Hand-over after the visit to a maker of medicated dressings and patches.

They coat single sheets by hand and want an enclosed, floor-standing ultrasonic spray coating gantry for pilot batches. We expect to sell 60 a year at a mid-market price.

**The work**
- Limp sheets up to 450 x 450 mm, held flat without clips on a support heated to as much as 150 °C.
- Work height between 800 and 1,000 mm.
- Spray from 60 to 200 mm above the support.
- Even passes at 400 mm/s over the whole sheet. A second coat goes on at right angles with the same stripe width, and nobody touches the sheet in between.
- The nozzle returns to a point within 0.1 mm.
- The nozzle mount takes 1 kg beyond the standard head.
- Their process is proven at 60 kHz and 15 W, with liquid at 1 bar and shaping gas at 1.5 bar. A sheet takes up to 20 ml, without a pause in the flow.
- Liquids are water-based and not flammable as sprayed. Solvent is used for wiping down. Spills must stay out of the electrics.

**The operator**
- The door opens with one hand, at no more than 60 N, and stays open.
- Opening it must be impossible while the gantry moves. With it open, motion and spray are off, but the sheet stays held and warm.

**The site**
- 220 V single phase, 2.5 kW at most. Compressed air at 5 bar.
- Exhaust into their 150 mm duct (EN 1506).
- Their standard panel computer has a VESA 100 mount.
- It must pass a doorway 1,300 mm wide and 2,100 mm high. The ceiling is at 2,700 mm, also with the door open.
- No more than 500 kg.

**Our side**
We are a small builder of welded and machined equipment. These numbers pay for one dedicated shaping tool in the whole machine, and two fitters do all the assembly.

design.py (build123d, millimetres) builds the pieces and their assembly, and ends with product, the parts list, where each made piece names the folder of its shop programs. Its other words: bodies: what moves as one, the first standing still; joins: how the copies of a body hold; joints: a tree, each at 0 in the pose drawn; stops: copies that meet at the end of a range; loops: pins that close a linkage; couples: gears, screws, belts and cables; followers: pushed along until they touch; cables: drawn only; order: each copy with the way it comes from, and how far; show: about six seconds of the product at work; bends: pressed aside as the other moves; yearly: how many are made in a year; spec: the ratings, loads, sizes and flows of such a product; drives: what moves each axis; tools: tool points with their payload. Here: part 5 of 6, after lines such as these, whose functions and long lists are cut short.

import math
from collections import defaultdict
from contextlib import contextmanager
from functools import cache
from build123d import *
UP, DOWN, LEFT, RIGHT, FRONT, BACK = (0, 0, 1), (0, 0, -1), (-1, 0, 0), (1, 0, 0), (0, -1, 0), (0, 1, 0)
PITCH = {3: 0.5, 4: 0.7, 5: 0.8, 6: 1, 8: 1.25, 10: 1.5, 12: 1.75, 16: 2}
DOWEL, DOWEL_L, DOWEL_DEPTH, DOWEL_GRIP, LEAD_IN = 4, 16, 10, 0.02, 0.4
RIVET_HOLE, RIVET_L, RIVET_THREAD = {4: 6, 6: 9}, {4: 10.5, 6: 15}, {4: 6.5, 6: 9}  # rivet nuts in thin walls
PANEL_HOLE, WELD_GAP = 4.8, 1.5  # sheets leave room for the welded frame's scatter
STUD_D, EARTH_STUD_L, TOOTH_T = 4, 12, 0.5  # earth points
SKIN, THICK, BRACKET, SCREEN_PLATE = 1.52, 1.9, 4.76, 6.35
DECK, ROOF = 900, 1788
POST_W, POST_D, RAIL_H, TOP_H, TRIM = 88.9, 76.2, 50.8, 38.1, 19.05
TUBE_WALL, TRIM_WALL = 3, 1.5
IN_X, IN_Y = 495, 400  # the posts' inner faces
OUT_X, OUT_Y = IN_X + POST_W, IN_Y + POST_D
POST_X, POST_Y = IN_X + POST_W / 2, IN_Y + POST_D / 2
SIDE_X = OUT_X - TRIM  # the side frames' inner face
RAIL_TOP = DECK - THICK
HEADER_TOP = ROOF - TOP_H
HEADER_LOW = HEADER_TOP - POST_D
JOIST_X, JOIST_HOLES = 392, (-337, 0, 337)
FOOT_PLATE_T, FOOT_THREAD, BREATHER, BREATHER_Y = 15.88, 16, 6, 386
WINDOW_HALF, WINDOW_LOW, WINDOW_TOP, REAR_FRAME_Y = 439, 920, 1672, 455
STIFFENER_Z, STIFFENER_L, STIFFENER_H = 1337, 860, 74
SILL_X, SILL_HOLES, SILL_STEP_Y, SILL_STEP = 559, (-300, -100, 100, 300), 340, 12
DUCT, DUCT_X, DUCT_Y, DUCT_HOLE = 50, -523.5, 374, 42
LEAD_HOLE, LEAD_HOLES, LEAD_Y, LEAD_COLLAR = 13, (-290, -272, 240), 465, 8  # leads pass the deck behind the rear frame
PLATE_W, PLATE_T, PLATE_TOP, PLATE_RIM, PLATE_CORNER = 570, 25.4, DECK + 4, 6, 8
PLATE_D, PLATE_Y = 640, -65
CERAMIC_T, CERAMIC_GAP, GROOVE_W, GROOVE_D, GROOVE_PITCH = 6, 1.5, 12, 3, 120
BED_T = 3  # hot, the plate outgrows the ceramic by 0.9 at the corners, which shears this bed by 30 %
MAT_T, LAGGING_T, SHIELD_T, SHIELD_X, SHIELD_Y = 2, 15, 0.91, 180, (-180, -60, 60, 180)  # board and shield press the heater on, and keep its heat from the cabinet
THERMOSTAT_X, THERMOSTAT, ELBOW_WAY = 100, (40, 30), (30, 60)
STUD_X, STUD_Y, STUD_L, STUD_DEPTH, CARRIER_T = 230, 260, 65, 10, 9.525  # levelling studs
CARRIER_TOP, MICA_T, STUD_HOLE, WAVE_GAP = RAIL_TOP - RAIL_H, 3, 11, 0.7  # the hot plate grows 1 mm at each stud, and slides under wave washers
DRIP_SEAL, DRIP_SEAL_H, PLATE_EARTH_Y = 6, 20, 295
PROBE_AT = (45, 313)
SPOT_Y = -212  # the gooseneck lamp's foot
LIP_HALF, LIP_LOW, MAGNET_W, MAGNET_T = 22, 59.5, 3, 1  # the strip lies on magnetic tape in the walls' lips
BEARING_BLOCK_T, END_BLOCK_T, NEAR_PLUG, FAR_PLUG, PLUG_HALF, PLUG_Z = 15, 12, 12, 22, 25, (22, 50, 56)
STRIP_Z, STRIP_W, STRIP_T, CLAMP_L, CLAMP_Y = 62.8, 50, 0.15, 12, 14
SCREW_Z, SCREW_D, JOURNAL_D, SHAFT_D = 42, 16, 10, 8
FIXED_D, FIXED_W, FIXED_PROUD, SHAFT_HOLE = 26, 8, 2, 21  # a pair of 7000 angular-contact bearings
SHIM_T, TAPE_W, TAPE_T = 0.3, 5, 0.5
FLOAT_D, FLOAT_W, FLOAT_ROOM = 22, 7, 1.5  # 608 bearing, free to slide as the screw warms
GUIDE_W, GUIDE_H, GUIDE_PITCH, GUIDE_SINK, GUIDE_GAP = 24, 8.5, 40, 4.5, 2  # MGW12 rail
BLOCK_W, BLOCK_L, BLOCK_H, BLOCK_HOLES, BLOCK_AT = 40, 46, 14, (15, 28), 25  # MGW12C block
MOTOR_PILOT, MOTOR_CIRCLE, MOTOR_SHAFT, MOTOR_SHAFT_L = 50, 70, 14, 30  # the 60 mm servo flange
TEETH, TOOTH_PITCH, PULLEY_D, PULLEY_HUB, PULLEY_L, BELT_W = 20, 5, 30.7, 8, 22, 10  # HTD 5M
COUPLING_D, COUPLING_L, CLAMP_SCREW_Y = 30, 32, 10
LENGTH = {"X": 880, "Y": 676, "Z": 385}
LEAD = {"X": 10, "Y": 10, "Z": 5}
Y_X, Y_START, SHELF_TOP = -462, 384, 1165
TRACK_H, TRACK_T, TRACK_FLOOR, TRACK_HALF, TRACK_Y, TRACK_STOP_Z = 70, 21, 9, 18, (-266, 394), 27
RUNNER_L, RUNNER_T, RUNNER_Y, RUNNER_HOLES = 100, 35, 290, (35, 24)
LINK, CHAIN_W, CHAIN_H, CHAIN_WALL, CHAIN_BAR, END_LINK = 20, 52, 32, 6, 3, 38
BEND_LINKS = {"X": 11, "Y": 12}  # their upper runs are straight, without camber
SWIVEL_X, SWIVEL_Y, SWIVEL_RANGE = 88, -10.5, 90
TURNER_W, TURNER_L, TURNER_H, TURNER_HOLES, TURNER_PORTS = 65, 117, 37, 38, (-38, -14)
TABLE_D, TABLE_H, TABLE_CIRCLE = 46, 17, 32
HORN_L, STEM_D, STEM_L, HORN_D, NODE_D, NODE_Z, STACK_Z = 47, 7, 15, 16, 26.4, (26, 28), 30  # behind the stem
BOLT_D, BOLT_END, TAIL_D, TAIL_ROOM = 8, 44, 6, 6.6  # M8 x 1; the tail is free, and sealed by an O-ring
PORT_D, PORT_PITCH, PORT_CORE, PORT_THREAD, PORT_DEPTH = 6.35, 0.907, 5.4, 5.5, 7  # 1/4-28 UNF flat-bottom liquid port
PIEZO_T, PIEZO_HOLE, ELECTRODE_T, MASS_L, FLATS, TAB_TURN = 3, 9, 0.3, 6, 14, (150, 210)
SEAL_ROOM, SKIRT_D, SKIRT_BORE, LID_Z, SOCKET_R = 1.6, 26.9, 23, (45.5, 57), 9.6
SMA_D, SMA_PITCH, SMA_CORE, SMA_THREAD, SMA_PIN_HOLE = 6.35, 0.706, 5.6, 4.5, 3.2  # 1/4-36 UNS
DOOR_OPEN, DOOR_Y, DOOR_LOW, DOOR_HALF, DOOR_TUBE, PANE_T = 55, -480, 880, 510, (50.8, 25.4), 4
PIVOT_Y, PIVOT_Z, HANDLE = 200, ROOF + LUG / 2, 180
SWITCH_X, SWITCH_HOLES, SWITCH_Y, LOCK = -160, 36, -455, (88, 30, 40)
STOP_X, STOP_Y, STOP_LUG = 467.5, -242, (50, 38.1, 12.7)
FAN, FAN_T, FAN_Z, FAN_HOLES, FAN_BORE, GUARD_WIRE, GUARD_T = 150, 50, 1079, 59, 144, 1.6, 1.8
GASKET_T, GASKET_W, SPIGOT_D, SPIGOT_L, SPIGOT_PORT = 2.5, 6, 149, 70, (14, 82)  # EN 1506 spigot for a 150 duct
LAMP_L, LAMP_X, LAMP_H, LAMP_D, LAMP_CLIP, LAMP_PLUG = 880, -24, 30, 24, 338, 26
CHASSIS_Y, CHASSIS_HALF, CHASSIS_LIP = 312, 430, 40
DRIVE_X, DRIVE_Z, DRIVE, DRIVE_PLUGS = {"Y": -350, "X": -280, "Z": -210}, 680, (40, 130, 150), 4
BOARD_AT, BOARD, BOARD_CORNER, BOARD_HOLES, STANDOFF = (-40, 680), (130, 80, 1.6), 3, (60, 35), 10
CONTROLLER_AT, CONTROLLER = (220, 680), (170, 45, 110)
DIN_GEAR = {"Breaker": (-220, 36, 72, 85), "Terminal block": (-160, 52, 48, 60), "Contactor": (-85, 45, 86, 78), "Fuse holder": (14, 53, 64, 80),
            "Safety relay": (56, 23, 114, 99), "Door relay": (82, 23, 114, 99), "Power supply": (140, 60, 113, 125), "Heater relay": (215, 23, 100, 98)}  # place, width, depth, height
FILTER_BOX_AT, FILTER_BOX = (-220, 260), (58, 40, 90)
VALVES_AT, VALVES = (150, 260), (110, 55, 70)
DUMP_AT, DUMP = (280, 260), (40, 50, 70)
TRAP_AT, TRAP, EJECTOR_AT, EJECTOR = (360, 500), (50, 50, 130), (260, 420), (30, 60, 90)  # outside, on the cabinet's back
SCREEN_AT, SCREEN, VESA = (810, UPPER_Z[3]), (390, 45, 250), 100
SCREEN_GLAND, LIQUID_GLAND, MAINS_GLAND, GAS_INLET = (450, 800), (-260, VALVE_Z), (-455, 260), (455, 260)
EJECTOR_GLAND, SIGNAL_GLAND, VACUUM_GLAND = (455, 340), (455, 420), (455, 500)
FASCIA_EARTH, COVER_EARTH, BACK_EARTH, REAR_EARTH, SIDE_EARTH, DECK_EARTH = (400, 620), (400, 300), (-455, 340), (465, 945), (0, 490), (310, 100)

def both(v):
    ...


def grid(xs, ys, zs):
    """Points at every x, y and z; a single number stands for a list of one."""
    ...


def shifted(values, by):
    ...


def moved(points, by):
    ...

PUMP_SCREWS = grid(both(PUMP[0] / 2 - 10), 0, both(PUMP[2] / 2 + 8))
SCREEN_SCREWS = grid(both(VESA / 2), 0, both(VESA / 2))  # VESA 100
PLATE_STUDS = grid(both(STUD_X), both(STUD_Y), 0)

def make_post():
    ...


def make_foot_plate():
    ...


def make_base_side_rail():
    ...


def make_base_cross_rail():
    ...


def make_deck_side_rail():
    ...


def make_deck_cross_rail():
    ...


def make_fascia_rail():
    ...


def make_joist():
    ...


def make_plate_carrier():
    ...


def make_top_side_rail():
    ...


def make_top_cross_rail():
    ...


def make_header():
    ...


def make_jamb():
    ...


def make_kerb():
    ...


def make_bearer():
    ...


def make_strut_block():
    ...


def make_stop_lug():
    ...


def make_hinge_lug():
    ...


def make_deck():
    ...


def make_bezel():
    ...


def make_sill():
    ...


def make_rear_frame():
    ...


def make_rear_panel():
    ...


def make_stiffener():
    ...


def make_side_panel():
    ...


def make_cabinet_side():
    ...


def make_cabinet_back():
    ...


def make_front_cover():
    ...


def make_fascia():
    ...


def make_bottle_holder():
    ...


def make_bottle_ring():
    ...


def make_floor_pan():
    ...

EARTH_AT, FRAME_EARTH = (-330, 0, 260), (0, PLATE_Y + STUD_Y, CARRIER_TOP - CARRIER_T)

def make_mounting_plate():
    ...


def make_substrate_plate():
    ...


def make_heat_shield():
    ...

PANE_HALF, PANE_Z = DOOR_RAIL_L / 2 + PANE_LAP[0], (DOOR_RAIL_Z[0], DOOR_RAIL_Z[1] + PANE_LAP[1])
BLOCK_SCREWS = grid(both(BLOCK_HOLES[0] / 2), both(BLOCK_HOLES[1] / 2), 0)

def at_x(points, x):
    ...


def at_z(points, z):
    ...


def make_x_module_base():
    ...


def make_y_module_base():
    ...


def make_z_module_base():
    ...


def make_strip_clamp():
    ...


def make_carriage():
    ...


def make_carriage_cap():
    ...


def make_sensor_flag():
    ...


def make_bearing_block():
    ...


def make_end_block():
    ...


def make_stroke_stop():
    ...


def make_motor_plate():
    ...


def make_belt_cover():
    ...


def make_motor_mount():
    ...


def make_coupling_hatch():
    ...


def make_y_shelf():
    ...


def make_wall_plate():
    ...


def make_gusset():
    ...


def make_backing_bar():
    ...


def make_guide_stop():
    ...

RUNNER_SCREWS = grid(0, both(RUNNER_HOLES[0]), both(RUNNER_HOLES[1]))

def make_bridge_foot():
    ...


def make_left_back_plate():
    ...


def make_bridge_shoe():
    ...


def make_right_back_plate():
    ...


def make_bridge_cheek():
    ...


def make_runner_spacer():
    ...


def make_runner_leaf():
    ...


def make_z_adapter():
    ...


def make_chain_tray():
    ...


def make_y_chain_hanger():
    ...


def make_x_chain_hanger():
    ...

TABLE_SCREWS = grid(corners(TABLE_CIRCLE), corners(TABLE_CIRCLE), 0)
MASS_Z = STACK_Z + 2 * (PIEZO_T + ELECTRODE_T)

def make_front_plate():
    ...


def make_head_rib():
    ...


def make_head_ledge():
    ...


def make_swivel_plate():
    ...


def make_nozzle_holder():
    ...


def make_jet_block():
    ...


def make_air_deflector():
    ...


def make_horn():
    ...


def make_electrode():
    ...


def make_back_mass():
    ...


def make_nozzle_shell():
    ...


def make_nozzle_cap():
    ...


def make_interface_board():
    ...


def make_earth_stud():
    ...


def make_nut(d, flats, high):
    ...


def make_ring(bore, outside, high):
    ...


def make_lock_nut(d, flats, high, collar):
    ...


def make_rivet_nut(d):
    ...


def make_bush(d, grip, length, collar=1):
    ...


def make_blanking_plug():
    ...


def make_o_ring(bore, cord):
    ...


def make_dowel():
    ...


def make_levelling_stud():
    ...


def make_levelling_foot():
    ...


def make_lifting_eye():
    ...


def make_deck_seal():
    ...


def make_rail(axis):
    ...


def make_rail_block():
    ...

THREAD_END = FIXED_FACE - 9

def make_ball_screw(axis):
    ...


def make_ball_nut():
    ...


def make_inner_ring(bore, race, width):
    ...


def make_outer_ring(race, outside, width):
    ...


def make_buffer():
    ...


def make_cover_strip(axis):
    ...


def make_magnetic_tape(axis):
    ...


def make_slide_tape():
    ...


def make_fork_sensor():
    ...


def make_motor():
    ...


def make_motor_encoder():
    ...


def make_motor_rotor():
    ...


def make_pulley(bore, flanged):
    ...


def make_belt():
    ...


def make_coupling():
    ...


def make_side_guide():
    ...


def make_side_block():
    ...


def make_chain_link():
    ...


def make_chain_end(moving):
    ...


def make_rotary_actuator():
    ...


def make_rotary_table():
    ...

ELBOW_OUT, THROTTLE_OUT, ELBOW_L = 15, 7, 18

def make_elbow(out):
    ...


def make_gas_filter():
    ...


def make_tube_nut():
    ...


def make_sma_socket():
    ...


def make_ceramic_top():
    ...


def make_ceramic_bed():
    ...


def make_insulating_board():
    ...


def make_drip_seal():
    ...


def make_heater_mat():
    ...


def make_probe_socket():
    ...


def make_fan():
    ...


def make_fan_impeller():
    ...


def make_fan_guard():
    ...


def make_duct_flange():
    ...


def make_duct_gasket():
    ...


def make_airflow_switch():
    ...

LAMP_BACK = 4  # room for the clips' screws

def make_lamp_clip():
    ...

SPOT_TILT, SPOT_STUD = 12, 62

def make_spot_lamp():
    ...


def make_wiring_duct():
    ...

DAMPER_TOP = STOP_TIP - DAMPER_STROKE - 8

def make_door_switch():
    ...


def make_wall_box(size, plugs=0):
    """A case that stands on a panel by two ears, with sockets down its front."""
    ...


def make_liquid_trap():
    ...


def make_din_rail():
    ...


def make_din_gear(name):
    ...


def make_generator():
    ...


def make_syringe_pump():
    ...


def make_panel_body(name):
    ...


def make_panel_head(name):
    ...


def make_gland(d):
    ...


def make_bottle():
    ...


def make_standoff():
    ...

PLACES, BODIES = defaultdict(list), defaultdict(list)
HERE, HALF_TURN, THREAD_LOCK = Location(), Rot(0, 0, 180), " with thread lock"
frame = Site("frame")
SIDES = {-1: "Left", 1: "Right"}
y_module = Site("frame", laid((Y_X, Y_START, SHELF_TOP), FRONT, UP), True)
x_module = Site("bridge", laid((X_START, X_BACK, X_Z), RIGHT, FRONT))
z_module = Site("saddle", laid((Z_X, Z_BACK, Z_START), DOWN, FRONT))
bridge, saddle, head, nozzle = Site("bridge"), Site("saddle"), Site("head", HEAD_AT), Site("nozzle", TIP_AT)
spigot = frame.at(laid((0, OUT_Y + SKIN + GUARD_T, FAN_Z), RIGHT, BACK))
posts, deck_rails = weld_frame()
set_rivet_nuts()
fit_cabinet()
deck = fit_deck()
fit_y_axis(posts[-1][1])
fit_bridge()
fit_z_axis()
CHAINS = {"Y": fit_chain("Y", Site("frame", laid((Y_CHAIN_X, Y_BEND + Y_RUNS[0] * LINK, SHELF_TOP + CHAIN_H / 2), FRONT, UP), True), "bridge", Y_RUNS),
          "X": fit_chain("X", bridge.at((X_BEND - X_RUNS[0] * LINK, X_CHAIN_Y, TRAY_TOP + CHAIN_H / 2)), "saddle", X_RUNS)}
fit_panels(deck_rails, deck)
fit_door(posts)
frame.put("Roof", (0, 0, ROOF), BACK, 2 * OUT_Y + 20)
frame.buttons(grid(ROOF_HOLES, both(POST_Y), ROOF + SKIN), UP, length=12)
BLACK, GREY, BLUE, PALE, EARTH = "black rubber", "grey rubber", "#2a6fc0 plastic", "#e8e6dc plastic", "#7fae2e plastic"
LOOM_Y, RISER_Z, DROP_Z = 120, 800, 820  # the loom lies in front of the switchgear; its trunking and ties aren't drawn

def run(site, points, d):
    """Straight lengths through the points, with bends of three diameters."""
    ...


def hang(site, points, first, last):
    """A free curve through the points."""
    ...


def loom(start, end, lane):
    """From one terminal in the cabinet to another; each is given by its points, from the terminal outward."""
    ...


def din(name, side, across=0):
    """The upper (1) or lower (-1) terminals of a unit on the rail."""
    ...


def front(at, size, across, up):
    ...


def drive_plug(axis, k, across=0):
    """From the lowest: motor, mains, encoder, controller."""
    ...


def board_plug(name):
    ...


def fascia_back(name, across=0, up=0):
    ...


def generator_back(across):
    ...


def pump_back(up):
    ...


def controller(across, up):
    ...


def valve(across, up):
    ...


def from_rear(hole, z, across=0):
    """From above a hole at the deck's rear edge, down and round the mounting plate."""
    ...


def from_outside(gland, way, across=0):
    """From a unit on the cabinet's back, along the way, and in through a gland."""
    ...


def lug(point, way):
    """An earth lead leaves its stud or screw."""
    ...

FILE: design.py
def earth_lines():
    x, z = REAR_EARTH
    rear = [(x - 3, OUT_Y - 2, z), (x - 20, LEAD_Y, z), (x - 20, LEAD_Y, WINDOW_LOW - 2), (LEAD_HOLES[2] + 3, LEAD_Y, WINDOW_LOW - 2), *from_rear(2, DROP_Z - 10, 3)]
    ends = [lug((EARTH_AT[0], CHASSIS_Y, EARTH_AT[2]), FRONT), lug((BACK_EARTH[0], OUT_Y, BACK_EARTH[1]), FRONT), rear, lug(FRAME_EARTH, DOWN),
            *[lug((x, -OUT_Y, z), BACK) for x, z in (FASCIA_EARTH, COVER_EARTH)], *[lug((s * OUT_X, *SIDE_EARTH), (-s, 0, 0)) for s in SIDES],
            *[[start, (*start[:2], RISER_Z)] for start, _ in (lug((*DECK_EARTH, RAIL_TOP), DOWN), lug((0, PLATE_Y + PLATE_EARTH_Y, PLATE_TOP - PLATE_T), DOWN))]]
    return [(3, EARTH, din("Terminal block", -1, 24 - 4 * k), end) for k, end in enumerate(ends)]


def safety_lines():
    """The stop button cuts the mains; the door only takes the torque, the spray and the air away."""
    second, lock_x = DIN_GEAR["Contactor"][1] + 2, SWITCH_X - LOCK[0] / 2
    lock = [(lock_x, SWITCH_Y, DECK + 28), (-LEAD_HOLES[2], -LEAD_Y, DECK + 28), (-LEAD_HOLES[2], -LEAD_Y, DROP_Z - 30)]
    x, y, z = spigot.point((0, SPIGOT_PORT[1] + 40, SPIGOT_PORT[0]))
    airflow = from_outside(SIGNAL_GLAND, [(x, y, z), (x, y, 640), (SIGNAL_GLAND[0] + 30, OUT_Y + 55, 640), (SIGNAL_GLAND[0] + 30, OUT_Y + 55, SIGNAL_GLAND[1])], 1.6)
    return [(3, GREY, din("Power supply", 1), din("Safety relay", -1, 6)), (4, GREY, fascia_back("Stop button"), din("Safety relay", 1, 6)),
            *[(2, GREY, fascia_back("Reset button", 0, 3 * v), din("Safety relay", -1, v)) for v in both(2)],
            (3, GREY, din("Safety relay", -1, -6), din("Contactor", 1, 14)), (3, GREY, din("Safety relay", 1, -6), din("Contactor", -1, second + 20)),
            (3, GREY, din("Safety relay", 1), din("Door relay", -1, -9)), (3, GREY, din("Safety relay", -1, 9), controller(-50, -40)),
            (5, BLACK, lock, din("Door relay", 1)), (3, GREY, din("Door relay", 1, 9), controller(-10, -40)), (3, BLACK, airflow, controller(50, -40)),
            *[(3, GREY, din("Door relay", 1, -9 + 2 * k), drive_plug(axis, 3, 8)) for k, axis in enumerate(DRIVE_X)],
            (3, GREY, board_plug("brake"), din("Door relay", 1, 5)), (3, GREY, din("Door relay", -1, 9), drive_plug("Z", 0, 8)),
            (3, GREY, din("Door relay", -1, -4), pump_back(60)), (3, GREY, din("Door relay", -1), generator_back(45)), (3, GREY, din("Door relay", -1, 4), front(DUMP_AT, DUMP, 0, -22))]


def pneumatic_lines():
    """Air passes the dump valve before it reaches the head. What the plate draws in goes by PTFE tube through a trap and an ejector outside the cabinet, into the exhaust duct."""
    level, wall = PLATE_TOP - PLATE_T - ELBOW_OUT, OUT_Y + SKIN
    vacuum = [(0, PLATE_Y + ELBOW_L - 8, level), (0, PLATE_Y + ELBOW_WAY[1], level), (0, PLATE_Y + ELBOW_WAY[1], RISER_Z)]
    supply = from_outside(GAS_INLET, [(GAS_INLET[0], OUT_Y + 150, 5), (GAS_INLET[0], OUT_Y + 70, 5)])
    (left, right), y, z = shifted(both(TRAP[0] / 2), TRAP_AT[0]), wall + TRAP[1] / 2, TRAP_AT[1] + TRAP[2] / 2 - 17
    trap = from_outside(VACUUM_GLAND, [(right, y, z), (right + 30, y, z), (VACUUM_GLAND[0], OUT_Y + 55, z)])
    (x, mid), out, (low, top) = EJECTOR_AT, wall + EJECTOR[1] - 10, shifted(both(EJECTOR[2] / 2), EJECTOR_AT[1])
    drive = from_outside(EJECTOR_GLAND, [(x, out, low), (x, out, EJECTOR_GLAND[1])])
    coil = from_outside(SIGNAL_GLAND, [(x + EJECTOR[0] / 2, out, SIGNAL_GLAND[1])], -1.6)
    nipple = spigot.point((-SPIGOT_PORT[1] - 10, 0, SPIGOT_PORT[0]))
    exhaust = [(x - EJECTOR[0] / 2, out, mid), (nipple[0] - 40, out, mid), (nipple[0] - 40, *nipple[1:]), nipple]
    outside = [(4, PALE, run(frame, [(left, y, z), (x, out, z), (x, out, top)], 4)), (8, PALE, run(frame, exhaust, 8))]
    return outside, [(6, BLUE, supply, fascia_back("Regulator", 10)), (6, BLUE, fascia_back("Regulator", -10), front(DUMP_AT, DUMP, 10, 15)),
                     (6, BLUE, front(DUMP_AT, DUMP, -10, 0), valve(-45, 0)), (6, BLUE, fascia_back("Regulator", 0, -12), drive), (4, PALE, vacuum, trap),
                     *[(3, GREY, board_plug(name), valve(-30 + 30 * k, -22)) for k, name in enumerate(("gas", "swivel"))], (3, GREY, board_plug("vacuum"), coil)]


def cabinet_lines():
    heater = grid(THERMOSTAT_X, PLATE_Y, (PLATE_TOP - PLATE_T - 10, RISER_Z))
    probe = [(*PROBE_AT, DECK - 10), (*PROBE_AT, DECK - 30), (PROBE_AT[0], 280, DECK - 30), (PROBE_AT[0], 280, RISER_Z)]
    lamp_end, post_x = (LAMP_X - LAMP_L / 2 - LAMP_PLUG, IN_Y - LAMP_BACK - LAMP_D / 2, ROOF - TOP_H / 2 + 5), DUCT_X + 7
    lamp = [lamp_end, (lamp_end[0] - 14, *lamp_end[1:]), (lamp_end[0] - 14, IN_Y - 8, HEADER_TOP - 25), (-POST_X, IN_Y - 4, HEADER_LOW), (8 - SIDE_X, IN_Y - 4, SHELF_TOP + 120),
            (post_x, IN_Y - 4, SHELF_TOP + 40), (post_x, DUCT_Y + 10.5, SHELF_TOP - 30), (post_x, DUCT_Y + 10.5, RISER_Z - 21)]
    fan = [(-FAN_HOLES, OUT_Y - 25, FAN_Z - FAN / 2), (-FAN_HOLES + 5, OUT_Y - 25, FAN_Z - FAN / 2 - 30), (0, LEAD_Y, WINDOW_LOW + 6), (25, LEAD_Y, WINDOW_LOW - 12),
           (140, LEAD_Y, WINDOW_LOW - 12), (175, LEAD_Y, WINDOW_LOW + 6), (LEAD_HOLES[2] - 2, LEAD_Y, WINDOW_LOW - 1), *from_rear(2, DROP_Z, -2)]
    spot = [(-JOIST_X, SPOT_Y, DECK - 8), (-JOIST_X, SPOT_Y, DROP_Z - 30)]
    screen = [(SCREEN_AT[0] - 120, -OUT_Y - 25, SCREEN_AT[1] - SCREEN[2] / 2), (SCREEN_AT[0] - 120, -OUT_Y - 25, SCREEN_AT[1] - 200), (POST_X + 10, -OUT_Y - 8, DECK + 100),
              (POST_X + 10, -OUT_Y - 55, SCREEN_GLAND[1]), (SCREEN_GLAND[0], -OUT_Y - 55, SCREEN_GLAND[1]), (SCREEN_GLAND[0], -IN_Y, SCREEN_GLAND[1])]
    mains = from_outside(MAINS_GLAND, [(MAINS_GLAND[0], OUT_Y + 150, 5), (MAINS_GLAND[0], OUT_Y + 70, 5)])
    second, (outside, air) = DIN_GEAR["Contactor"][1] + 2, pneumatic_lines()
    links = [(9, BLACK, mains, fascia_back("Isolator", 0, 12)), (6, GREY, fascia_back("Isolator", 0, -12), din("Breaker", 1)),
             (6, GREY, din("Breaker", -1), front(FILTER_BOX_AT, FILTER_BOX, 0, 25)), (6, GREY, front(FILTER_BOX_AT, FILTER_BOX, 0, -25), din("Terminal block", -1, -18)),
             *earth_lines(), (6, GREY, din("Terminal block", 1, 18), din("Contactor", 1)),
             (6, GREY, din("Contactor", -1), din("Contactor", 1, second)), (4, GREY, din("Terminal block", 1, 6), din("Power supply", -1)),
             (6, GREY, din("Contactor", -1, second), din("Fuse holder", -1)), *[(6, GREY, din("Fuse holder", 1, 6 * k - 23), drive_plug(axis, 1)) for k, axis in enumerate(DRIVE_X)],
             (6, GREY, din("Fuse holder", 1), din("Heater relay", 1)), (6, GREY, din("Fuse holder", 1, 18), generator_back(90)),
             (6, GREY, din("Heater relay", -1), heater), (3, GREY, controller(70, -40), din("Heater relay", 1, 7)), (3, GREY, controller(60, 40), moved(heater, (12, 0, 0))),
             (4, GREY, din("Power supply", 1, -12), board_plug("24 V")), (4, GREY, din("Power supply", 1, 12), controller(-70, -40)),
             *[(3, GREY, din("Power supply", 1, 4 * k - 26), drive_plug(axis, 1, 8)) for k, axis in enumerate(DRIVE_X)], *safety_lines(),
             *[(2, GREY, fascia_back("Start button", 0, 3 * v), controller(v - 30, -40)) for v in both(2)], (5, GREY, controller(-70, 20), board_plug("controller")),
             *[(4, GREY, controller(-50 + 15 * k, 40), drive_plug(axis, 3)) for k, axis in enumerate(DRIVE_X)],
             (4, GREY, controller(10, -40), generator_back(0)), (4, GREY, controller(30, -40), pump_back(-60)), (6, BLACK, controller(70, 0), screen), (3, GREY, controller(30, 40), probe),
             (4, BLACK, din("Terminal block", 1, -18), lamp), (4, BLACK, din("Terminal block", 1, -6), fan), (3, BLACK, din("Power supply", -1, 12), spot), *air]
    x, y = PROBE_AT  # the probe's wire hangs from the stiffener when it isn't in use
    beside, wall, over = -FAN / 2 - 2, OUT_Y - 4, FAN_Z + FAN / 2 + 2
    wire = hang(frame, [(x - 9.5, y, DECK + 30), (-20, y + 45, DECK + 55), (beside, OUT_Y - 55, FAN_Z - 85)], (-1, 0.3, 0.2), (0, 0.5, 1)) + run(
        frame, [(beside, wall - 15, FAN_Z - 20), (beside, wall, over), (x, wall, over), (x, wall, STIFFENER_Z - STIFFENER_H / 2 + 14)], 2)
    return [(2, GREY, wire), *outside] + [(d, finish, run(frame, loom(start, end, 15 + k % 12), d)) for k, (d, finish, start, end) in enumerate(links)]



def chain_pose(axis, travel):
    """Every 2 links of travel, the bend rolls on by one link."""
    start, links, _ = CHAINS[axis]
    hinged = [link.body for link in links if link.body != start.body]
    rolled, bent = travel // (2 * LINK), BEND_LINKS[axis]
    pose = {name: 180 / bent * ((rolled <= k < rolled + bent) - (k < bent)) for k, name in enumerate(hinged)}
    return {name: angle for name, angle in pose.items() if name not in (hinged[0], hinged[-2])}


def raster():
    steps, at = [], {"X": 0, "Y": 0}

    def travel(axis, to):
        pace = 2 * LINK if to > at[axis] else -2 * LINK
        for at[axis] in range(at[axis] + pace, to + pace, pace):
            steps.append({"move": {**at, **chain_pose("X", at["X"]), **chain_pose("Y", at["Y"]), "fan": 360 * (len(steps) + 1)}, "seconds": 0.1, "steady": True})

    travel("X", 80)
    steps.append({"move": {"Z": 150}, "seconds": 0.7})
    for axis, to in (("X", 480), ("Y", 80), ("X", 80)):
        travel(axis, to)
    steps.append({"move": {"swivel": SWIVEL_RANGE}, "seconds": 0.5})
    for axis, to in (("Y", 400), ("X", 160), ("Y", 80)):
        travel(axis, to)
    return steps + [{"move": {"Z": 0, "swivel": 0}, "seconds": 0.7}]


# ---------------------------------------------------------------- The list of pieces

STEEL, SHEET, STAINLESS, ALLOY = "mild steel S235", "steel DC01", "stainless steel 304", "aluminium 6061-T6"
PAINT, SILVER, BRIGHT, MATT_BLACK = "#a6a9a9 paint", "aluminium", "stainless steel", "black plastic"
MADE = {
    (STEEL, PAINT): ["Post", "Foot plate", "Base side rail", "Base cross rail", "Deck side rail", "Deck cross rail", "Fascia rail", "Joist", "Plate carrier", "Top side rail", "Top cross rail", "Header",
                     "Jamb", "Kerb", "Bearer", "Strut block", "Stop lug", "Hinge lug", "Door arm", "Door stile", "Stile cap", "Upper door rail", "Lower door rail"],
    (SHEET, PAINT): ["Sill", "Rear frame", "Rear panel", "Stiffener", "Side panel", "Cabinet side", "Cabinet back", "Front cover", "Fascia", "Roof"],
    ("galvanised steel DX51D", "zinc steel"): ["Floor pan", "Mounting plate", "Heat shield"],
    (STAINLESS, BRIGHT): ["Deck", "Bezel", "Bottle holder", "Bottle ring", "Strip clamp", "Sensor flag", "Back mass", "Nozzle shell", "Nozzle cap"],
    ("stainless spring steel 301", BRIGHT): ["Runner leaf"],
    ("aluminium 6063-T6", SILVER): ["X module base", "Y module base", "Z module base"],
    (ALLOY, SILVER): ["Carriage", "Bearing block", "End block", "Motor plate", "Motor mount", "Y shelf", "Wall plate", "Gusset", "Backing bar", "Guide stop", "Bridge foot",
                      "Left back plate", "Bridge shoe", "Right back plate", "Bridge cheek", "Runner spacer", "Z adapter", "Front plate", "Head rib", "Head ledge", "Swivel plate",
                      "Nozzle holder", "Jet block", "Strut plate", "Stroke stop", "Screen bracket"],
    (ALLOY, "#1e1f21 anodised"): ["Substrate plate", "Air deflector"],
    ("aluminium 5052-H32", SILVER): ["Chain tray", "X chain hanger", "Y chain hanger"],
    ("aluminium 5052-H32", "#1e1f21 anodised"): ["Coupling hatch"],
    ("acetal (POM)", MATT_BLACK): ["Carriage cap", "Belt cover"],
    ("titanium grade 2", BRIGHT): ["Horn"],
    ("copper", "copper"): ["Electrode"],
    ("FR4", "green plastic"): ["Interface board"],
}
PIECES = {name: {"folder": name.lower().replace(" ", "_"), "material": material, "finish": finish} for (material, finish), names in MADE.items() for name in names}


def threads(points, way, d, length, male=False, pitch=None):
    return [{"male": male, "d": d, "pitch": pitch or PITCH[d], "from": list(Vector(p)), "to": list(Vector(p) + Vector(way) * length)} for p in points]


def buy(name, what, material, finish, grams, *cut, **more):
    PIECES[name] = {"bought": what, "material": material, "finish": finish, "grams": grams, **({"threads": sum(cut, [])} if cut else {}), **more}


ZERO = [(0, 0, 0)]
PIECES["Horn"]["threads"] = threads([(0, 0, MASS_Z - 2)], UP, BOLT_D, BOLT_END - MASS_Z + 1, True, 1)
PIECES["Substrate plate"]["threads"] = threads(at_z(PLATE_STUDS, -PLATE_T), UP, 8, STUD_DEPTH)
PIECES["Foot plate"]["threads"] = threads(ZERO, DOWN, FOOT_THREAD, FOOT_PLATE_T)
PIECES["Stop lug"]["threads"] = threads(ZERO, UP, 12, STOP_LUG[2], pitch=1)
PIECES["Back mass"]["threads"] = threads(ZERO, UP, BOLT_D, MASS_L, pitch=1)
PIECES["Nozzle cap"]["threads"] = threads([(0, 0, LID_Z[1])], DOWN, PORT_D, PORT_THREAD, pitch=PORT_PITCH) + threads([(SOCKET_R, 0, LID_Z[1])], DOWN, SMA_D, SMA_THREAD + 0.5, pitch=SMA_PITCH)

for name in PLACES:
    for kind, standard in (("Cap screw ", "ISO4762 "), ("Button screw ", "ISO7380 "), ("Set screw ", "ISO4026 "), ("Nut ", "ISO4032 "), ("Thin nut ", "ISO4035 "), ("Lock nut ", "ISO10511 ")):
        if name.startswith(kind):
            PIECES[name] = {"bought": name.replace(kind, standard).removesuffix(THREAD_LOCK), "finish": BRIGHT}
for name, standard in {"Bearing nut" + THREAD_LOCK: "ISO4035 M10x1", "Gland M12": "GLAND M12", "Gland M16": "GLAND M16", "Dowel": f"ISO2338 {DOWEL}x{DOWEL_L}",
                       "Levelling stud": f"ROD M8x{STUD_L}", "Wave washer": "DIN137 M8", "Standoff": f"STANDOFF M3x{STANDOFF}", "Node O-ring": "ORING 22x2", "Port O-ring": "ORING 3.5x1.5",
                       "Gas O-ring": "ORING 5x1.5", "Earth stud": f"STUD M{STUD_D}x{EARTH_STUD_L}", "Door bumper": "FOOT 9.5x3.8",
                       "Tail bearing inner ring": "BEARING 608", "Tail bearing outer ring": "BEARING 608"}.items():
    PIECES[name] = {"bought": standard}

for axis, length in LENGTH.items():
    screw = f"ball screw 16 x {LEAD[axis]} C7, {length} module, ends machined, with flanged nut"
    buy(f"{axis} ball screw", screw, "steel", "steel", round(1.5 * length), threads([(0, 0, THREAD_END)], UP, JOURNAL_D, 9, True, 1))
    buy(f"{axis} ball nut", screw, "steel", "steel", 190)
    buy(f"{axis} profile rail", f"MGW12 profile rail, {length - NEAR_PLUG - FAR_PLUG - 2 * GUIDE_GAP} long", "steel", "steel", round(1.4 * length))
    buy(f"{axis} cover strip", f"cover band for linear modules, magnetic stainless steel {STRIP_W} x {STRIP_T}, {length} long", "stainless steel", BRIGHT, round(0.06 * length), flexible=True)
    buy(f"{axis} magnetic tape", f"self-adhesive magnetic tape {MAGNET_W} x {MAGNET_T}, {length} long", "rubber", BLACK, round(0.011 * length))
for name, brake, grams in (("Servo motor", "", 620), ("Brake motor", ", 24 V brake 1.27 N m", 900)):
    motor = f"AC servo motor 60 mm, 220 V 200 W, 0.64 N m, 3000 rpm, 17-bit encoder{brake}"
    buy(name, motor, "aluminium", SILVER, grams)
    buy(f"{name} encoder", motor, "ABS", MATT_BLACK, 110)
    buy(f"{name} rotor", motor, "steel", "steel", 260)
for name, bore, kind in (("Motor pulley", MOTOR_SHAFT, "two flanges"), ("Screw pulley", SHAFT_D, "no flanges")):
    buy(name, f"HTD {TOOTH_PITCH}M pulley, {TEETH} teeth, {kind}, bore {bore}", "aluminium", SILVER, 35, threads([(bore / 2, 0, PULLEY_HUB / 2)], RIGHT, 4, 12.5 - bore / 2))
for ring, grams in (("inner", 6), ("outer", 13)):
    buy(f"Thrust bearing {ring} ring", "7000 angular contact ball bearing 10 x 26 x 8, matched pair", "steel", "steel", grams)
for d, grams in ((4, 1.3), (6, 4)):
    buy(f"Rivet nut M{d}", f"flush knurled rivet nut M{d}, for a {RIVET_HOLE[d]} hole", "steel", "zinc steel", grams, threads([(0, 0, -RIVET_L[d])], UP, d, RIVET_THREAD[d]))
buy("Shim", "DIN 988 shim 19 x 26, 0.1 to 0.5 thick, chosen to clamp the bearings", "steel", "steel", 0.6)
buy("Slide tape", "self-adhesive felt tape 5 x 0.5", "felt", "black felt", 0.1)
buy("Belt", "toothed belt HTD 260-5M, 10 wide, 5 mm pitch", "rubber", BLACK, 10)
buy("Coupling", "clamping disc coupling 30 x 32, bores 8 and 14, 4 N m", "aluminium", SILVER, 45, threads(grid(-0.5, CLAMP_SCREW_Y, (5, COUPLING_L - 5)), LEFT, 3, 9))
buy("Rail block", "MGW12C block", "steel", "steel", 70, threads(at_z(BLOCK_SCREWS, BLOCK_H), DOWN, 3, 4.5))
buy("Buffer", "barrel-shaped elastomer profile damper 12 x 11, 3 J in a stroke of 5, with M3 stud", "TPE", BLACK, 1, threads(ZERO, DOWN, 3, 5, True))
buy("Fork sensor", "slotted optical limit switch 24 V NPN, 5 mm gap", "PBT", MATT_BLACK, 4)
buy("Side guide rail", "U-section linear guide 70 wide, 660 long, with one block", "steel", BRIGHT, 5200, threads(grid(-TRACK_T / 2, TRACK_Y[0], both(TRACK_STOP_Z)), BACK, 4, 10))
buy("Side guide block", PIECES["Side guide rail"]["bought"], "steel", "steel", 900, threads(at_x(RUNNER_SCREWS, -RUNNER_T), RIGHT, 5, 12))
buy("Chain link", "drag chain link 26 x 40, pitch 20, R70", "PA6", MATT_BLACK, 15)
buy("Chain fixed end", "drag chain end bracket 26 x 40, with pins", "PA6", MATT_BLACK, 22)
buy("Chain moving end", "drag chain end bracket 26 x 40, with eyes", "PA6", MATT_BLACK, 22)
buy("Rotary actuator", "pneumatic rotary actuator, twin rack cylinders, size 20, 90 degrees, 1.8 N m at 5 bar, with two position switches", "aluminium", "#d9d8cf paint", 780,
    threads(grid(0, both(TURNER_HOLES), 0), UP, 6, 12), threads(grid(TURNER_W / 2, TURNER_PORTS, TURNER_H - 10), LEFT, 5, 6))
buy("Rotary actuator table", PIECES["Rotary actuator"]["bought"], "aluminium", SILVER, 160, threads(at_z(TABLE_SCREWS, -TABLE_H), UP, 5, 11))
for name, what, material, finish in (("Gas elbow", "push-in swivel elbow", "PBT", "light grey plastic"), ("Air throttle", "push-in banjo throttle", "PBT", MATT_BLACK),
                                     ("Vacuum elbow", "all-metal compression elbow for 200 C", "stainless steel", BRIGHT)):
    buy(name, f"{what}, M5 to 4 mm tube", material, finish, 7, threads(ZERO, DOWN, 5, 5, True))
buy("Gas filter", "in-line gas filter for 4 mm tube", "PP", "white plastic", 6)
buy("Piezo ring", "PZT-8 piezo ring 16 x 9 x 3", "ceramic", "#c9c2a8 paint", 3)
buy("Insulating sleeve", "PTFE sleeve 8 x 9", "PTFE", "white plastic", 0.2)
buy("SMA socket", "SMA bulkhead socket with its lead's plug", "brass", "gold", 5, threads(ZERO, DOWN, SMA_D, SMA_THREAD, True, SMA_PITCH))
buy("Tube nut", "long flangeless nut 1/4-28 UNF with ferrule, for 3 mm PTFE tube", "PEEK", "#c9c2a8 plastic", 2, threads([(0, 0, PORT_DEPTH - PORT_THREAD + 0.5)], UP, PORT_D, 12, True, PORT_PITCH))
buy("Ceramic top", f"porous alumina vacuum plate 555 x 625 x {CERAMIC_T}", "ceramic", "#6d7174 paint", 4800)

buy("Ceramic bed", f"heat-conducting silicone sheet {BED_T} thick, 200 C, self-adhesive on both faces, cut to size", "silicone", "grey rubber", 1900)
buy("Insulating board", f"calcium silicate insulating board {LAGGING_T} thick, 0.07 W/m K, cut to size", "ceramic", "#e8e6dc paint", 1400)
buy("Drip seal", f"self-adhesive silicone foam strip {DRIP_SEAL_H} x {DRIP_SEAL}", "foam", BLACK, 85)
buy("Deck seal", "solvent-proof fluorosilicone sealant", "silicone", "grey rubber", 45)
buy("Duct gasket", f"self-adhesive FKM foam strip {GASKET_W} x {GASKET_T}", "foam", BLACK, 3)
buy("Toothed washer", "DIN 6798 A serrated washer M4", "stainless steel", BRIGHT, 0.2)
buy("Packing washer", "shim washer 4.5 x 12, 0.5 to 3 thick, chosen to fill the gap", "stainless steel", BRIGHT, 1)
buy("Heater mat", "self-adhesive silicone heater 220 V 1500 W with thermocouple, thermostat and thermal fuse", "silicone", "#b5452a plastic", 650)
buy("Probe socket", "panel socket for a type K thermocouple probe", "PA6", "white plastic", 12, threads(ZERO, DOWN, 8, 10, True, 1))
buy("Fan", "axial exhaust fan 150 x 50 with outer-rotor motor, 220 V 30 W", "aluminium", "black paint", 620)
buy("Fan impeller", PIECES["Fan"]["bought"], "PBT", MATT_BLACK, 230)
buy("Fan guard", "wire finger guard for a 150 mm fan", "steel", "chrome", 60)
buy("Duct flange", "exhaust duct flange 150 with an M12 x 1 sensor boss and a hose nipple", "steel", "zinc steel", 430, threads([(0, SPIGOT_PORT[1], SPIGOT_PORT[0])], FRONT, 12, 8, pitch=1))
buy("Airflow switch", "airflow switch 24 V 1 W, M12 x 1, set to 2 m/s", "stainless steel", BRIGHT, 60, threads(ZERO, DOWN, 12, 8, True, 1))
buy("Tube lamp", "T5 LED batten 900 mm, 220 V 14 W", "PC", "white plastic", 150)
buy("Lamp clip", "T5 spring clip", "stainless steel", BRIGHT, 5, flexible=True)
buy("Spot lamp", "gooseneck LED spot lamp 24 V 3 W with switch", "aluminium", BRIGHT, 260, threads(ZERO, DOWN, 8, SPOT_STUD, True))
buy("Wiring duct", "self-adhesive slotted wiring duct 50 x 50 with lid", "PVC", "#4f80b4 plastic", 80)
buy("Levelling foot", "levelling foot M16 x 80, base 80", "steel", "zinc steel", 420, threads([(0, 0, 30)], UP, FOOT_THREAD, 70, True))
for name, what in (("Lead bush", "cable bush for a 13 hole"), ("Duct bush", "cable bush for a 42 hole"), ("Blanking plug", "blanking plug for a 42 hole")):
    buy(name, what, "LDPE", "grey plastic", 4)
buy("Insulating washer", "glass-mica washer 8.4 x 20 x 3", "ceramic", "light grey paint", 2)
buy("Lifting eye", "DIN 580 eye bolt M16, 700 kg", "steel", "zinc steel", 300, threads(ZERO, DOWN, FOOT_THREAD, 27, True))
for name, finish, grams in (("tube", "black paint", 190), ("rod", "chrome", 90)):
    buy(f"Gas strut {name}", "gas spring 450 N, 8 / 18, with ball ends", "steel", finish, grams)
buy("Gas strut ball stud", PIECES["Gas strut rod"]["bought"], "steel", "zinc steel", 14, threads(ZERO, DOWN, 8, 9, True))
buy("Door damper", "hydraulic shock absorber M12 x 1, stroke 10, 5 J, with return spring", "steel", "blackened steel", 70, threads([(0, 0, -72)], UP, 12, 72 + DAMPER_TOP, True, 1))
buy("Door damper rod", PIECES["Door damper"]["bought"], "steel", "chrome", 8)
buy("Shoulder screw" + THREAD_LOCK, "ISO 7379 shoulder screw 10 x 16, M8", "steel", "blackened steel", 24, threads(ZERO, DOWN, 8, 13, True))
buy("Pivot bush", "flanged plain bush 10 x 12 x 12", "bronze", "bronze", 5)
buy("Door glass", f"toughened safety glass {2 * PANE_HALF:.0f} x {PANE_Z[1] - PANE_Z[0]:.0f} x {PANE_T}, edges ground", "glass", "clear", 8700)
buy("Door handle", "bridge handle 180, M6", "PA6", MATT_BLACK, 90, threads(grid(both(HANDLE / 2), 0, 0), FRONT, 6, 16))
buy("Door switch", "coded safety switch with guard lock 24 V 10 W, two channels, 1000 N", "PBT", "#c0281e plastic", 220)
buy("Door magnet", "coded actuator for the safety switch", "PBT", "#c0281e plastic", 30)
buy("Servo drive", "servo drive 220 V 200 W, 1.6 A rated, 5.8 A peak, with brake output, dynamic brake, safe torque off and 24 V control supply", "ABS", "dark grey plastic", 800)
buy("Motion controller", "four-axis motion controller 24 V 10 W with thermocouple inputs", "steel", "dark grey paint", 600)
buy("Mains filter", "mains filter 250 V 16 A", "steel", "zinc steel", 300)
buy("Valve manifold", "manifold with two 24 V 2 W solenoid valves and a gas regulator 0 to 1.5 bar", "aluminium", SILVER, 550)
buy("Dump valve", "3/2 soft-start and exhaust valve 24 V 3 W, vents without power", "aluminium", SILVER, 280)
buy("Liquid trap", "vacuum water separator with filter and a 100 ml bowl, FKM seals", "aluminium", SILVER, 260)
buy("Vacuum ejector", "vacuum ejector with 24 V 2 W solenoid valve and piped exhaust", "aluminium", SILVER, 220)
buy("DIN rail", "DIN rail 35 x 7.5", "steel", "zinc steel", 180)
for name, what, grams in (("Breaker", "two-pole RCBO 230 V, C16 overcurrent trip and 30 mA residual trip", 220),
                          ("Terminal block", "terminal block L, N and earth, 32 A, with 2 A fuses", 110), ("Fuse holder", "three fuse holders 10 x 38, with 10 A, 8 A and 2 A fuses", 170),
                          ("Contactor", "contactor 18 A, 24 V coil with diode", 350), ("Safety relay", "two-channel safety relay 24 V", 180),
                          ("Door relay", "two-channel guard relay 24 V with automatic reset, six contacts", 190),
                          ("Power supply", "power supply 220 V to 24 V 10 A 240 W", 850), ("Heater relay", "solid-state relay 230 V 20 A with heat sink", 260)):
    buy(name, what, "PC", "light grey plastic", grams)
buy("Ultrasonic generator", "ultrasonic generator 220 V, 60 kHz, 15 W, tracks 58 to 62 kHz, with enable input", "steel", "light grey paint", 2500)
buy("Syringe pump", "syringe pump 24 V 30 W with three-way valve and 25 ml syringe", "aluminium", SILVER, 2100, threads(PUMP_SCREWS, BACK, 4, 4))
buy("Liquid bottle", "GL 45 laboratory bottle, 1 litre, with a vented cap for a 3 mm tube", "glass", "clear", 600)
buy("Touch screen", "15.6 inch touch panel computer 24 V 30 W, VESA 100", "aluminium", "black paint", 3600, threads(SCREEN_SCREWS, FRONT, 4, 8))
for name, what, finish, grams in (("Regulator", "panel filter regulator 0 to 8 bar", MATT_BLACK, 160), ("Start button", "22 mm push button 24 V", "green plastic", 35),
                                  ("Reset button", "22 mm push button 24 V, blue", BLUE, 35), ("Stop button", "22 mm emergency stop button, two channels", "#c0281e plastic", 50),
                                  ("Isolator", "two-pole mains switch 230 V 20 A", "#c0281e plastic", 110)):
    buy(name, what, "PA6", "dark grey plastic", grams, threads(ZERO, UP, 22, 9, True, 1))
    buy(f"{name} head", what, "PA6", finish, 15, threads(ZERO, UP, 22, 9, pitch=1))


if __name__ == "__main__":
    assembly = Compound(children=[
        *[at * make_post() for at in PLACES["Post"]],  # Post
        *[at * make_base_side_rail() for at in PLACES["Base side rail"]],  # Base side rail
        *[at * make_deck_side_rail() for at in PLACES["Deck side rail"]],  # Deck side rail
        *[at * make_top_side_rail() for at in PLACES["Top side rail"]],  # Top side rail
        *[at * make_header() for at in PLACES["Header"]],  # Header
        *[at * make_jamb() for at in PLACES["Jamb"]],  # Jamb
        *[at * make_kerb() for at in PLACES["Kerb"]],  # Kerb
        *[at * make_bearer() for at in PLACES["Bearer"]],  # Bearer
        *[at * make_strut_block() for at in PLACES["Strut block"]],  # Strut block
        *[at * make_stop_lug() for at in PLACES["Stop lug"]],  # Stop lug
        *[at * make_hinge_lug() for at in PLACES["Hinge lug"]],  # Hinge lug
        *[at * make_foot_plate() for at in PLACES["Foot plate"]],  # Foot plate
        *[at * make_base_cross_rail() for at in PLACES["Base cross rail"]],  # Base cross rail
        *[at * make_deck_cross_rail() for at in PLACES["Deck cross rail"]],  # Deck cross rail
        *[at * make_top_cross_rail() for at in PLACES["Top cross rail"]],  # Top cross rail
        *[at * make_fascia_rail() for at in PLACES["Fascia rail"]],  # Fascia rail
        *[at * make_joist() for at in PLACES["Joist"]],  # Joist
        *[at * make_plate_carrier() for at in PLACES["Plate carrier"]],  # Plate carrier
        *[at * make_levelling_foot() for at in PLACES["Levelling foot"]],  # Levelling foot
        *[at * make_nut(16, 24, 8) for at in PLACES["Thin nut M16"]],  # Thin nut M16
        *[at * make_lifting_eye() for at in PLACES["Lifting eye"]],  # Lifting eye
        *[at * make_rivet_nut(4) for at in PLACES["Rivet nut M4"]],  # Rivet nut M4
        *[at * make_rivet_nut(6) for at in PLACES["Rivet nut M6"]],  # Rivet nut M6
        *[at * make_ring(4.3, 8, TOOTH_T) for at in PLACES["Toothed washer"]],  # Toothed washer
        *[at * make_earth_stud() for at in PLACES["Earth stud"]],  # Earth stud
        *[at * make_nut(4, 7, 3.2) for at in PLACES["Nut M4"]],  # Nut M4
        *[at * make_ring(4.5, 12, WELD_GAP) for at in PLACES["Packing washer"]],  # Packing washer
        *[at * make_floor_pan() for at in PLACES["Floor pan"]],  # Floor pan
        *[at * make_mounting_plate() for at in PLACES["Mounting plate"]],  # Mounting plate
        *[at * make_standoff() for at in PLACES["Standoff"]],  # Standoff
        *[at * make_interface_board() for at in PLACES["Interface board"]],  # Interface board
        *[at * make_wall_box(DRIVE, DRIVE_PLUGS) for at in PLACES["Servo drive"]],  # Servo drive
        *[at * make_wall_box(CONTROLLER) for at in PLACES["Motion controller"]],  # Motion controller
        *[at * make_wall_box(FILTER_BOX) for at in PLACES["Mains filter"]],  # Mains filter
        *[at * make_wall_box(VALVES) for at in PLACES["Valve manifold"]],  # Valve manifold
        *[at * make_wall_box(DUMP) for at in PLACES["Dump valve"]],  # Dump valve
        *[at * make_din_rail() for at in PLACES["DIN rail"]],  # DIN rail
        *[at * make_din_gear("Breaker") for at in PLACES["Breaker"]],  # Breaker
        *[at * make_din_gear("Terminal block") for at in PLACES["Terminal block"]],  # Terminal block
        *[at * make_din_gear("Contactor") for at in PLACES["Contactor"]],  # Contactor
        *[at * make_din_gear("Fuse holder") for at in PLACES["Fuse holder"]],  # Fuse holder
        *[at * make_din_gear("Safety relay") for at in PLACES["Safety relay"]],  # Safety relay
        *[at * make_din_gear("Door relay") for at in PLACES["Door relay"]],  # Door relay
        *[at * make_din_gear("Power supply") for at in PLACES["Power supply"]],  # Power supply
        *[at * make_din_gear("Heater relay") for at in PLACES["Heater relay"]],  # Heater relay
        *[at * make_lock_nut(4, 7, 3.2, 1.8) for at in PLACES["Lock nut M4"]],  # Lock nut M4
        *[at * make_generator() for at in PLACES["Ultrasonic generator"]],  # Ultrasonic generator
        *[at * make_deck() for at in PLACES["Deck"]],  # Deck
        *[at * make_sill() for at in PLACES["Sill"]],  # Sill
        *[at * make_bush(DUCT_HOLE, THICK, SILL_STEP + THICK + RAIL_H + 2) for at in PLACES["Duct bush"]],  # Duct bush
        *[at * make_blanking_plug() for at in PLACES["Blanking plug"]],  # Blanking plug
        *[at * make_probe_socket() for at in PLACES["Probe socket"]],  # Probe socket
        *[at * make_nut(8, 13, 4) for at in PLACES["Thin nut M8x1"]],  # Thin nut M8x1
        *[at * make_substrate_plate() for at in PLACES["Substrate plate"]],  # Substrate plate
        *[at * make_ceramic_bed() for at in PLACES["Ceramic bed"]],  # Ceramic bed
        *[at * make_ceramic_top() for at in PLACES["Ceramic top"]],  # Ceramic top
        *[at * make_heater_mat() for at in PLACES["Heater mat"]],  # Heater mat
        *[at * make_drip_seal() for at in PLACES["Drip seal"]],  # Drip seal
        *[at * make_elbow(ELBOW_OUT) for at in PLACES["Vacuum elbow"]],  # Vacuum elbow
        *[at * make_insulating_board() for at in PLACES["Insulating board"]],  # Insulating board
        *[at * make_heat_shield() for at in PLACES["Heat shield"]],  # Heat shield
        *[at * make_levelling_stud() for at in PLACES["Levelling stud"]],  # Levelling stud
        *[at * make_nut(8, 13, 6.8) for at in PLACES["Nut M8"]],  # Nut M8
        *[at * make_ring(8.4, 20, MICA_T) for at in PLACES["Insulating washer"]],  # Insulating washer
        *[at * make_ring(8.4, 16, 0.5) for at in PLACES["Wave washer"]],  # Wave washer
        *[at * make_lock_nut(8, 13, 6.8, 2.4) for at in PLACES["Lock nut M8"]],  # Lock nut M8
        *[at * make_bezel() for at in PLACES["Bezel"]],  # Bezel
        *[at * make_spot_lamp() for at in PLACES["Spot lamp"]],  # Spot lamp
        *[at * make_door_switch() for at in PLACES["Door switch"]],  # Door switch
        *[at * make_wall_plate() for at in PLACES["Wall plate"]],  # Wall plate
        *[at * make_gusset() for at in PLACES["Gusset"]],  # Gusset
        *[at * make_wiring_duct() for at in PLACES["Wiring duct"]],  # Wiring duct
        *[at * make_y_shelf() for at in PLACES["Y shelf"]],  # Y shelf
        *[at * make_y_module_base() for at in PLACES["Y module base"]],  # Y module base
        *[at * make_magnetic_tape("Y") for at in PLACES["Y magnetic tape"]],  # Y magnetic tape
        *[at * make_fork_sensor() for at in PLACES["Fork sensor"]],  # Fork sensor
        *[at * make_rail("Y") for at in PLACES["Y profile rail"]],  # Y profile rail
        *[at * make_rail_block() for at in PLACES["Rail block"]],  # Rail block
        *[at * make_carriage() for at in PLACES["Carriage"]],  # Carriage
        *[at * make_slide_tape() for at in PLACES["Slide tape"]],  # Slide tape
        *[at * make_ball_screw("Y") for at in PLACES["Y ball screw"]],  # Y ball screw
        *[at * make_ball_nut() for at in PLACES["Y ball nut"]],  # Y ball nut
        *[at * make_bearing_block() for at in PLACES["Bearing block"]],  # Bearing block
        *[at * make_buffer() for at in PLACES["Buffer"]],  # Buffer
        *[at * make_inner_ring(JOURNAL_D, 15, FIXED_W) for at in PLACES["Thrust bearing inner ring"]],  # Thrust bearing inner ring
        *[at * make_outer_ring(15, FIXED_D, FIXED_W) for at in PLACES["Thrust bearing outer ring"]],  # Thrust bearing outer ring
        *[at * make_nut(JOURNAL_D, 16, 5) for at in PLACES["Bearing nut with thread lock"]],  # Bearing nut with thread lock
        *[at * make_ring(19, FIXED_D - 0.1, SHIM_T) for at in PLACES["Shim"]],  # Shim
        *[at * make_inner_ring(SHAFT_D, 12.5, FLOAT_W) for at in PLACES["Tail bearing inner ring"]],  # Tail bearing inner ring
        *[at * make_outer_ring(12.5, FLOAT_D, FLOAT_W) for at in PLACES["Tail bearing outer ring"]],  # Tail bearing outer ring
        *[at * make_end_block() for at in PLACES["End block"]],  # End block
        *[at * make_cover_strip("Y") for at in PLACES["Y cover strip"]],  # Y cover strip
        *[at * make_strip_clamp() for at in PLACES["Strip clamp"]],  # Strip clamp
        *[at * make_carriage_cap() for at in PLACES["Carriage cap"]],  # Carriage cap
        *[at * make_sensor_flag() for at in PLACES["Sensor flag"]],  # Sensor flag
        *[at * make_motor_plate() for at in PLACES["Motor plate"]],  # Motor plate
        *[at * make_nut(5, 8, 4.7) for at in PLACES["Nut M5"]],  # Nut M5
        *[at * make_motor() for at in PLACES["Servo motor"]],  # Servo motor
        *[at * make_motor_encoder() for at in PLACES["Servo motor encoder"]],  # Servo motor encoder
        *[at * make_motor_rotor() for at in PLACES["Servo motor rotor"]],  # Servo motor rotor
        *[at * make_pulley(MOTOR_SHAFT, True) for at in PLACES["Motor pulley"]],  # Motor pulley
        *[at * make_pulley(SHAFT_D, False) for at in PLACES["Screw pulley"]],  # Screw pulley
        *[at * make_belt() for at in PLACES["Belt"]],  # Belt
        *[at * make_belt_cover() for at in PLACES["Belt cover"]],  # Belt cover
        *[at * make_dowel() for at in PLACES["Dowel"]],  # Dowel
        *[at * make_backing_bar() for at in PLACES["Backing bar"]],  # Backing bar
        *[at * make_side_guide() for at in PLACES["Side guide rail"]],  # Side guide rail
        *[at * make_side_block() for at in PLACES["Side guide block"]],  # Side guide block
        *[at * make_guide_stop() for at in PLACES["Guide stop"]],  # Guide stop
        *[at * make_bridge_foot() for at in PLACES["Bridge foot"]],  # Bridge foot
        *[at * make_left_back_plate() for at in PLACES["Left back plate"]],  # Left back plate
        *[at * make_bridge_shoe() for at in PLACES["Bridge shoe"]],  # Bridge shoe
        *[at * make_right_back_plate() for at in PLACES["Right back plate"]],  # Right back plate
        *[at * make_bridge_cheek() for at in PLACES["Bridge cheek"]],  # Bridge cheek
        *[at * make_runner_spacer() for at in PLACES["Runner spacer"]],  # Runner spacer
        *[at * make_runner_leaf() for at in PLACES["Runner leaf"]],  # Runner leaf
        *[at * make_x_module_base() for at in PLACES["X module base"]],  # X module base
        *[at * make_magnetic_tape("X") for at in PLACES["X magnetic tape"]],  # X magnetic tape
        *[at * make_rail("X") for at in PLACES["X profile rail"]],  # X profile rail
        *[at * make_stroke_stop() for at in PLACES["Stroke stop"]],  # Stroke stop
        *[at * make_ball_screw("X") for at in PLACES["X ball screw"]],  # X ball screw
        *[at * make_ball_nut() for at in PLACES["X ball nut"]],  # X ball nut
        *[at * make_cover_strip("X") for at in PLACES["X cover strip"]],  # X cover strip
        *[at * make_chain_tray() for at in PLACES["Chain tray"]],  # Chain tray
        *[at * make_y_chain_hanger() for at in PLACES["Y chain hanger"]],  # Y chain hanger
        *[at * make_z_adapter() for at in PLACES["Z adapter"]],  # Z adapter
        *[at * make_z_module_base() for at in PLACES["Z module base"]],  # Z module base
        *[at * make_magnetic_tape("Z") for at in PLACES["Z magnetic tape"]],  # Z magnetic tape
        *[at * make_rail("Z") for at in PLACES["Z profile rail"]],  # Z profile rail
        *[at * make_ball_screw("Z") for at in PLACES["Z ball screw"]],  # Z ball screw
        *[at * make_ball_nut() for at in PLACES["Z ball nut"]],  # Z ball nut
        *[at * make_cover_strip("Z") for at in PLACES["Z cover strip"]],  # Z cover strip
        *[at * make_motor_mount() for at in PLACES["Motor mount"]],  # Motor mount
        *[at * make_coupling() for at in PLACES["Coupling"]],  # Coupling
        *[at * make_motor() for at in PLACES["Brake motor"]],  # Brake motor
        *[at * make_motor_encoder() for at in PLACES["Brake motor encoder"]],  # Brake motor encoder
        *[at * make_motor_rotor() for at in PLACES["Brake motor rotor"]],  # Brake motor rotor
        *[at * make_coupling_hatch() for at in PLACES["Coupling hatch"]],  # Coupling hatch
        *[at * make_x_chain_hanger() for at in PLACES["X chain hanger"]],  # X chain hanger
        *[at * make_front_plate() for at in PLACES["Front plate"]],  # Front plate
        *[at * make_head_rib() for at in PLACES["Head rib"]],  # Head rib
        *[at * make_head_ledge() for at in PLACES["Head ledge"]],  # Head ledge
        *[at * make_rotary_actuator() for at in PLACES["Rotary actuator"]],  # Rotary actuator
        *[at * make_rotary_table() for at in PLACES["Rotary actuator table"]],  # Rotary actuator table
        *[at * make_elbow(THROTTLE_OUT) for at in PLACES["Air throttle"]],  # Air throttle
        *[at * make_nozzle_holder() for at in PLACES["Nozzle holder"]],  # Nozzle holder
        *[at * make_swivel_plate() for at in PLACES["Swivel plate"]],  # Swivel plate
        *[at * make_o_ring(5, 1.5) for at in PLACES["Gas O-ring"]],  # Gas O-ring
        *[at * make_jet_block() for at in PLACES["Jet block"]],  # Jet block
        *[at * make_air_deflector() for at in PLACES["Air deflector"]],  # Air deflector
        *[at * make_elbow(ELBOW_OUT) for at in PLACES["Gas elbow"]],  # Gas elbow
        *[at * make_horn() for at in PLACES["Horn"]],  # Horn
        *[at * make_o_ring(22, 2) for at in PLACES["Node O-ring"]],  # Node O-ring
        *[at * make_ring(BOLT_D, PIEZO_HOLE, MASS_Z - STACK_Z) for at in PLACES["Insulating sleeve"]],  # Insulating sleeve
        *[at * make_ring(PIEZO_HOLE, HORN_D, PIEZO_T) for at in PLACES["Piezo ring"]],  # Piezo ring
        *[at * make_electrode() for at in PLACES["Electrode"]],  # Electrode
        *[at * make_back_mass() for at in PLACES["Back mass"]],  # Back mass
        *[at * make_nozzle_shell() for at in PLACES["Nozzle shell"]],  # Nozzle shell
        *[at * make_nozzle_cap() for at in PLACES["Nozzle cap"]],  # Nozzle cap
        *[at * make_sma_socket() for at in PLACES["SMA socket"]],  # SMA socket
        *[at * make_o_ring(3.5, 1.5) for at in PLACES["Port O-ring"]],  # Port O-ring
        *[at * make_tube_nut() for at in PLACES["Tube nut"]],  # Tube nut
        *[at * make_gas_filter() for at in PLACES["Gas filter"]],  # Gas filter
        *[at * make_chain_end(False) for at in PLACES["Chain fixed end"]],  # Chain fixed end
        *[at * make_chain_link() for at in PLACES["Chain link"]],  # Chain link
        *[at * make_chain_end(True) for at in PLACES["Chain moving end"]],  # Chain moving end
        *[at * make_rear_frame() for at in PLACES["Rear frame"]],  # Rear frame
        *[at * make_deck_seal() for at in PLACES["Deck seal"]],  # Deck seal
        *[at * make_bush(LEAD_HOLE, THICK + TUBE_WALL, THICK + RAIL_H + 2, LEAD_COLLAR) for at in PLACES["Lead bush"]],  # Lead bush
        *[at * make_rear_panel() for at in PLACES["Rear panel"]],  # Rear panel
        *[at * make_stiffener() for at in PLACES["Stiffener"]],  # Stiffener
        *[at * make_fan() for at in PLACES["Fan"]],  # Fan
        *[at * make_fan_impeller() for at in PLACES["Fan impeller"]],  # Fan impeller
        *[at * make_fan_guard() for at in PLACES["Fan guard"]],  # Fan guard
        *[at * make_duct_flange() for at in PLACES["Duct flange"]],  # Duct flange
        *[at * make_duct_gasket() for at in PLACES["Duct gasket"]],  # Duct gasket
        *[at * make_airflow_switch() for at in PLACES["Airflow switch"]],  # Airflow switch
        *[at * make_cabinet_back() for at in PLACES["Cabinet back"]],  # Cabinet back
        *[at * make_liquid_trap() for at in PLACES["Liquid trap"]],  # Liquid trap
        *[at * make_wall_box(EJECTOR) for at in PLACES["Vacuum ejector"]],  # Vacuum ejector
        *[at * make_gland(16) for at in PLACES["Gland M16"]],  # Gland M16
        *[at * make_nut(16, 24, 8) for at in PLACES["Thin nut M16x1.5"]],  # Thin nut M16x1.5
        *[at * make_gland(12) for at in PLACES["Gland M12"]],  # Gland M12
        *[at * make_nut(12, 18, 6) for at in PLACES["Thin nut M12x1.5"]],  # Thin nut M12x1.5
        *[at * make_fascia() for at in PLACES["Fascia"]],  # Fascia
        *[at * make_syringe_pump() for at in PLACES["Syringe pump"]],  # Syringe pump
        *[at * make_panel_body("Regulator") for at in PLACES["Regulator"]],  # Regulator
        *[at * make_panel_head("Regulator") for at in PLACES["Regulator head"]],  # Regulator head
        *[at * make_panel_body("Start button") for at in PLACES["Start button"]],  # Start button
        *[at * make_panel_head("Start button") for at in PLACES["Start button head"]],  # Start button head
        *[at * make_panel_body("Reset button") for at in PLACES["Reset button"]],  # Reset button
        *[at * make_panel_head("Reset button") for at in PLACES["Reset button head"]],  # Reset button head
        *[at * make_panel_body("Stop button") for at in PLACES["Stop button"]],  # Stop button
        *[at * make_panel_head("Stop button") for at in PLACES["Stop button head"]],  # Stop button head
        *[at * make_panel_body("Isolator") for at in PLACES["Isolator"]],  # Isolator
        *[at * make_panel_head("Isolator") for at in PLACES["Isolator head"]],  # Isolator head
        *[at * make_bottle_holder() for at in PLACES["Bottle holder"]],  # Bottle holder
        *[at * make_bottle_ring() for at in PLACES["Bottle ring"]],  # Bottle ring
        *[at * make_bottle() for at in PLACES["Liquid bottle"]],  # Liquid bottle
        *[at * make_front_cover() for at in PLACES["Front cover"]],  # Front cover
        *[at * make_side_panel() for at in PLACES["Side panel"]],  # Side panel
        *[at * make_cabinet_side() for at in PLACES["Cabinet side"]],  # Cabinet side
        *[at * make_lamp_clip() for at in PLACES["Lamp clip"]],  # Lamp clip
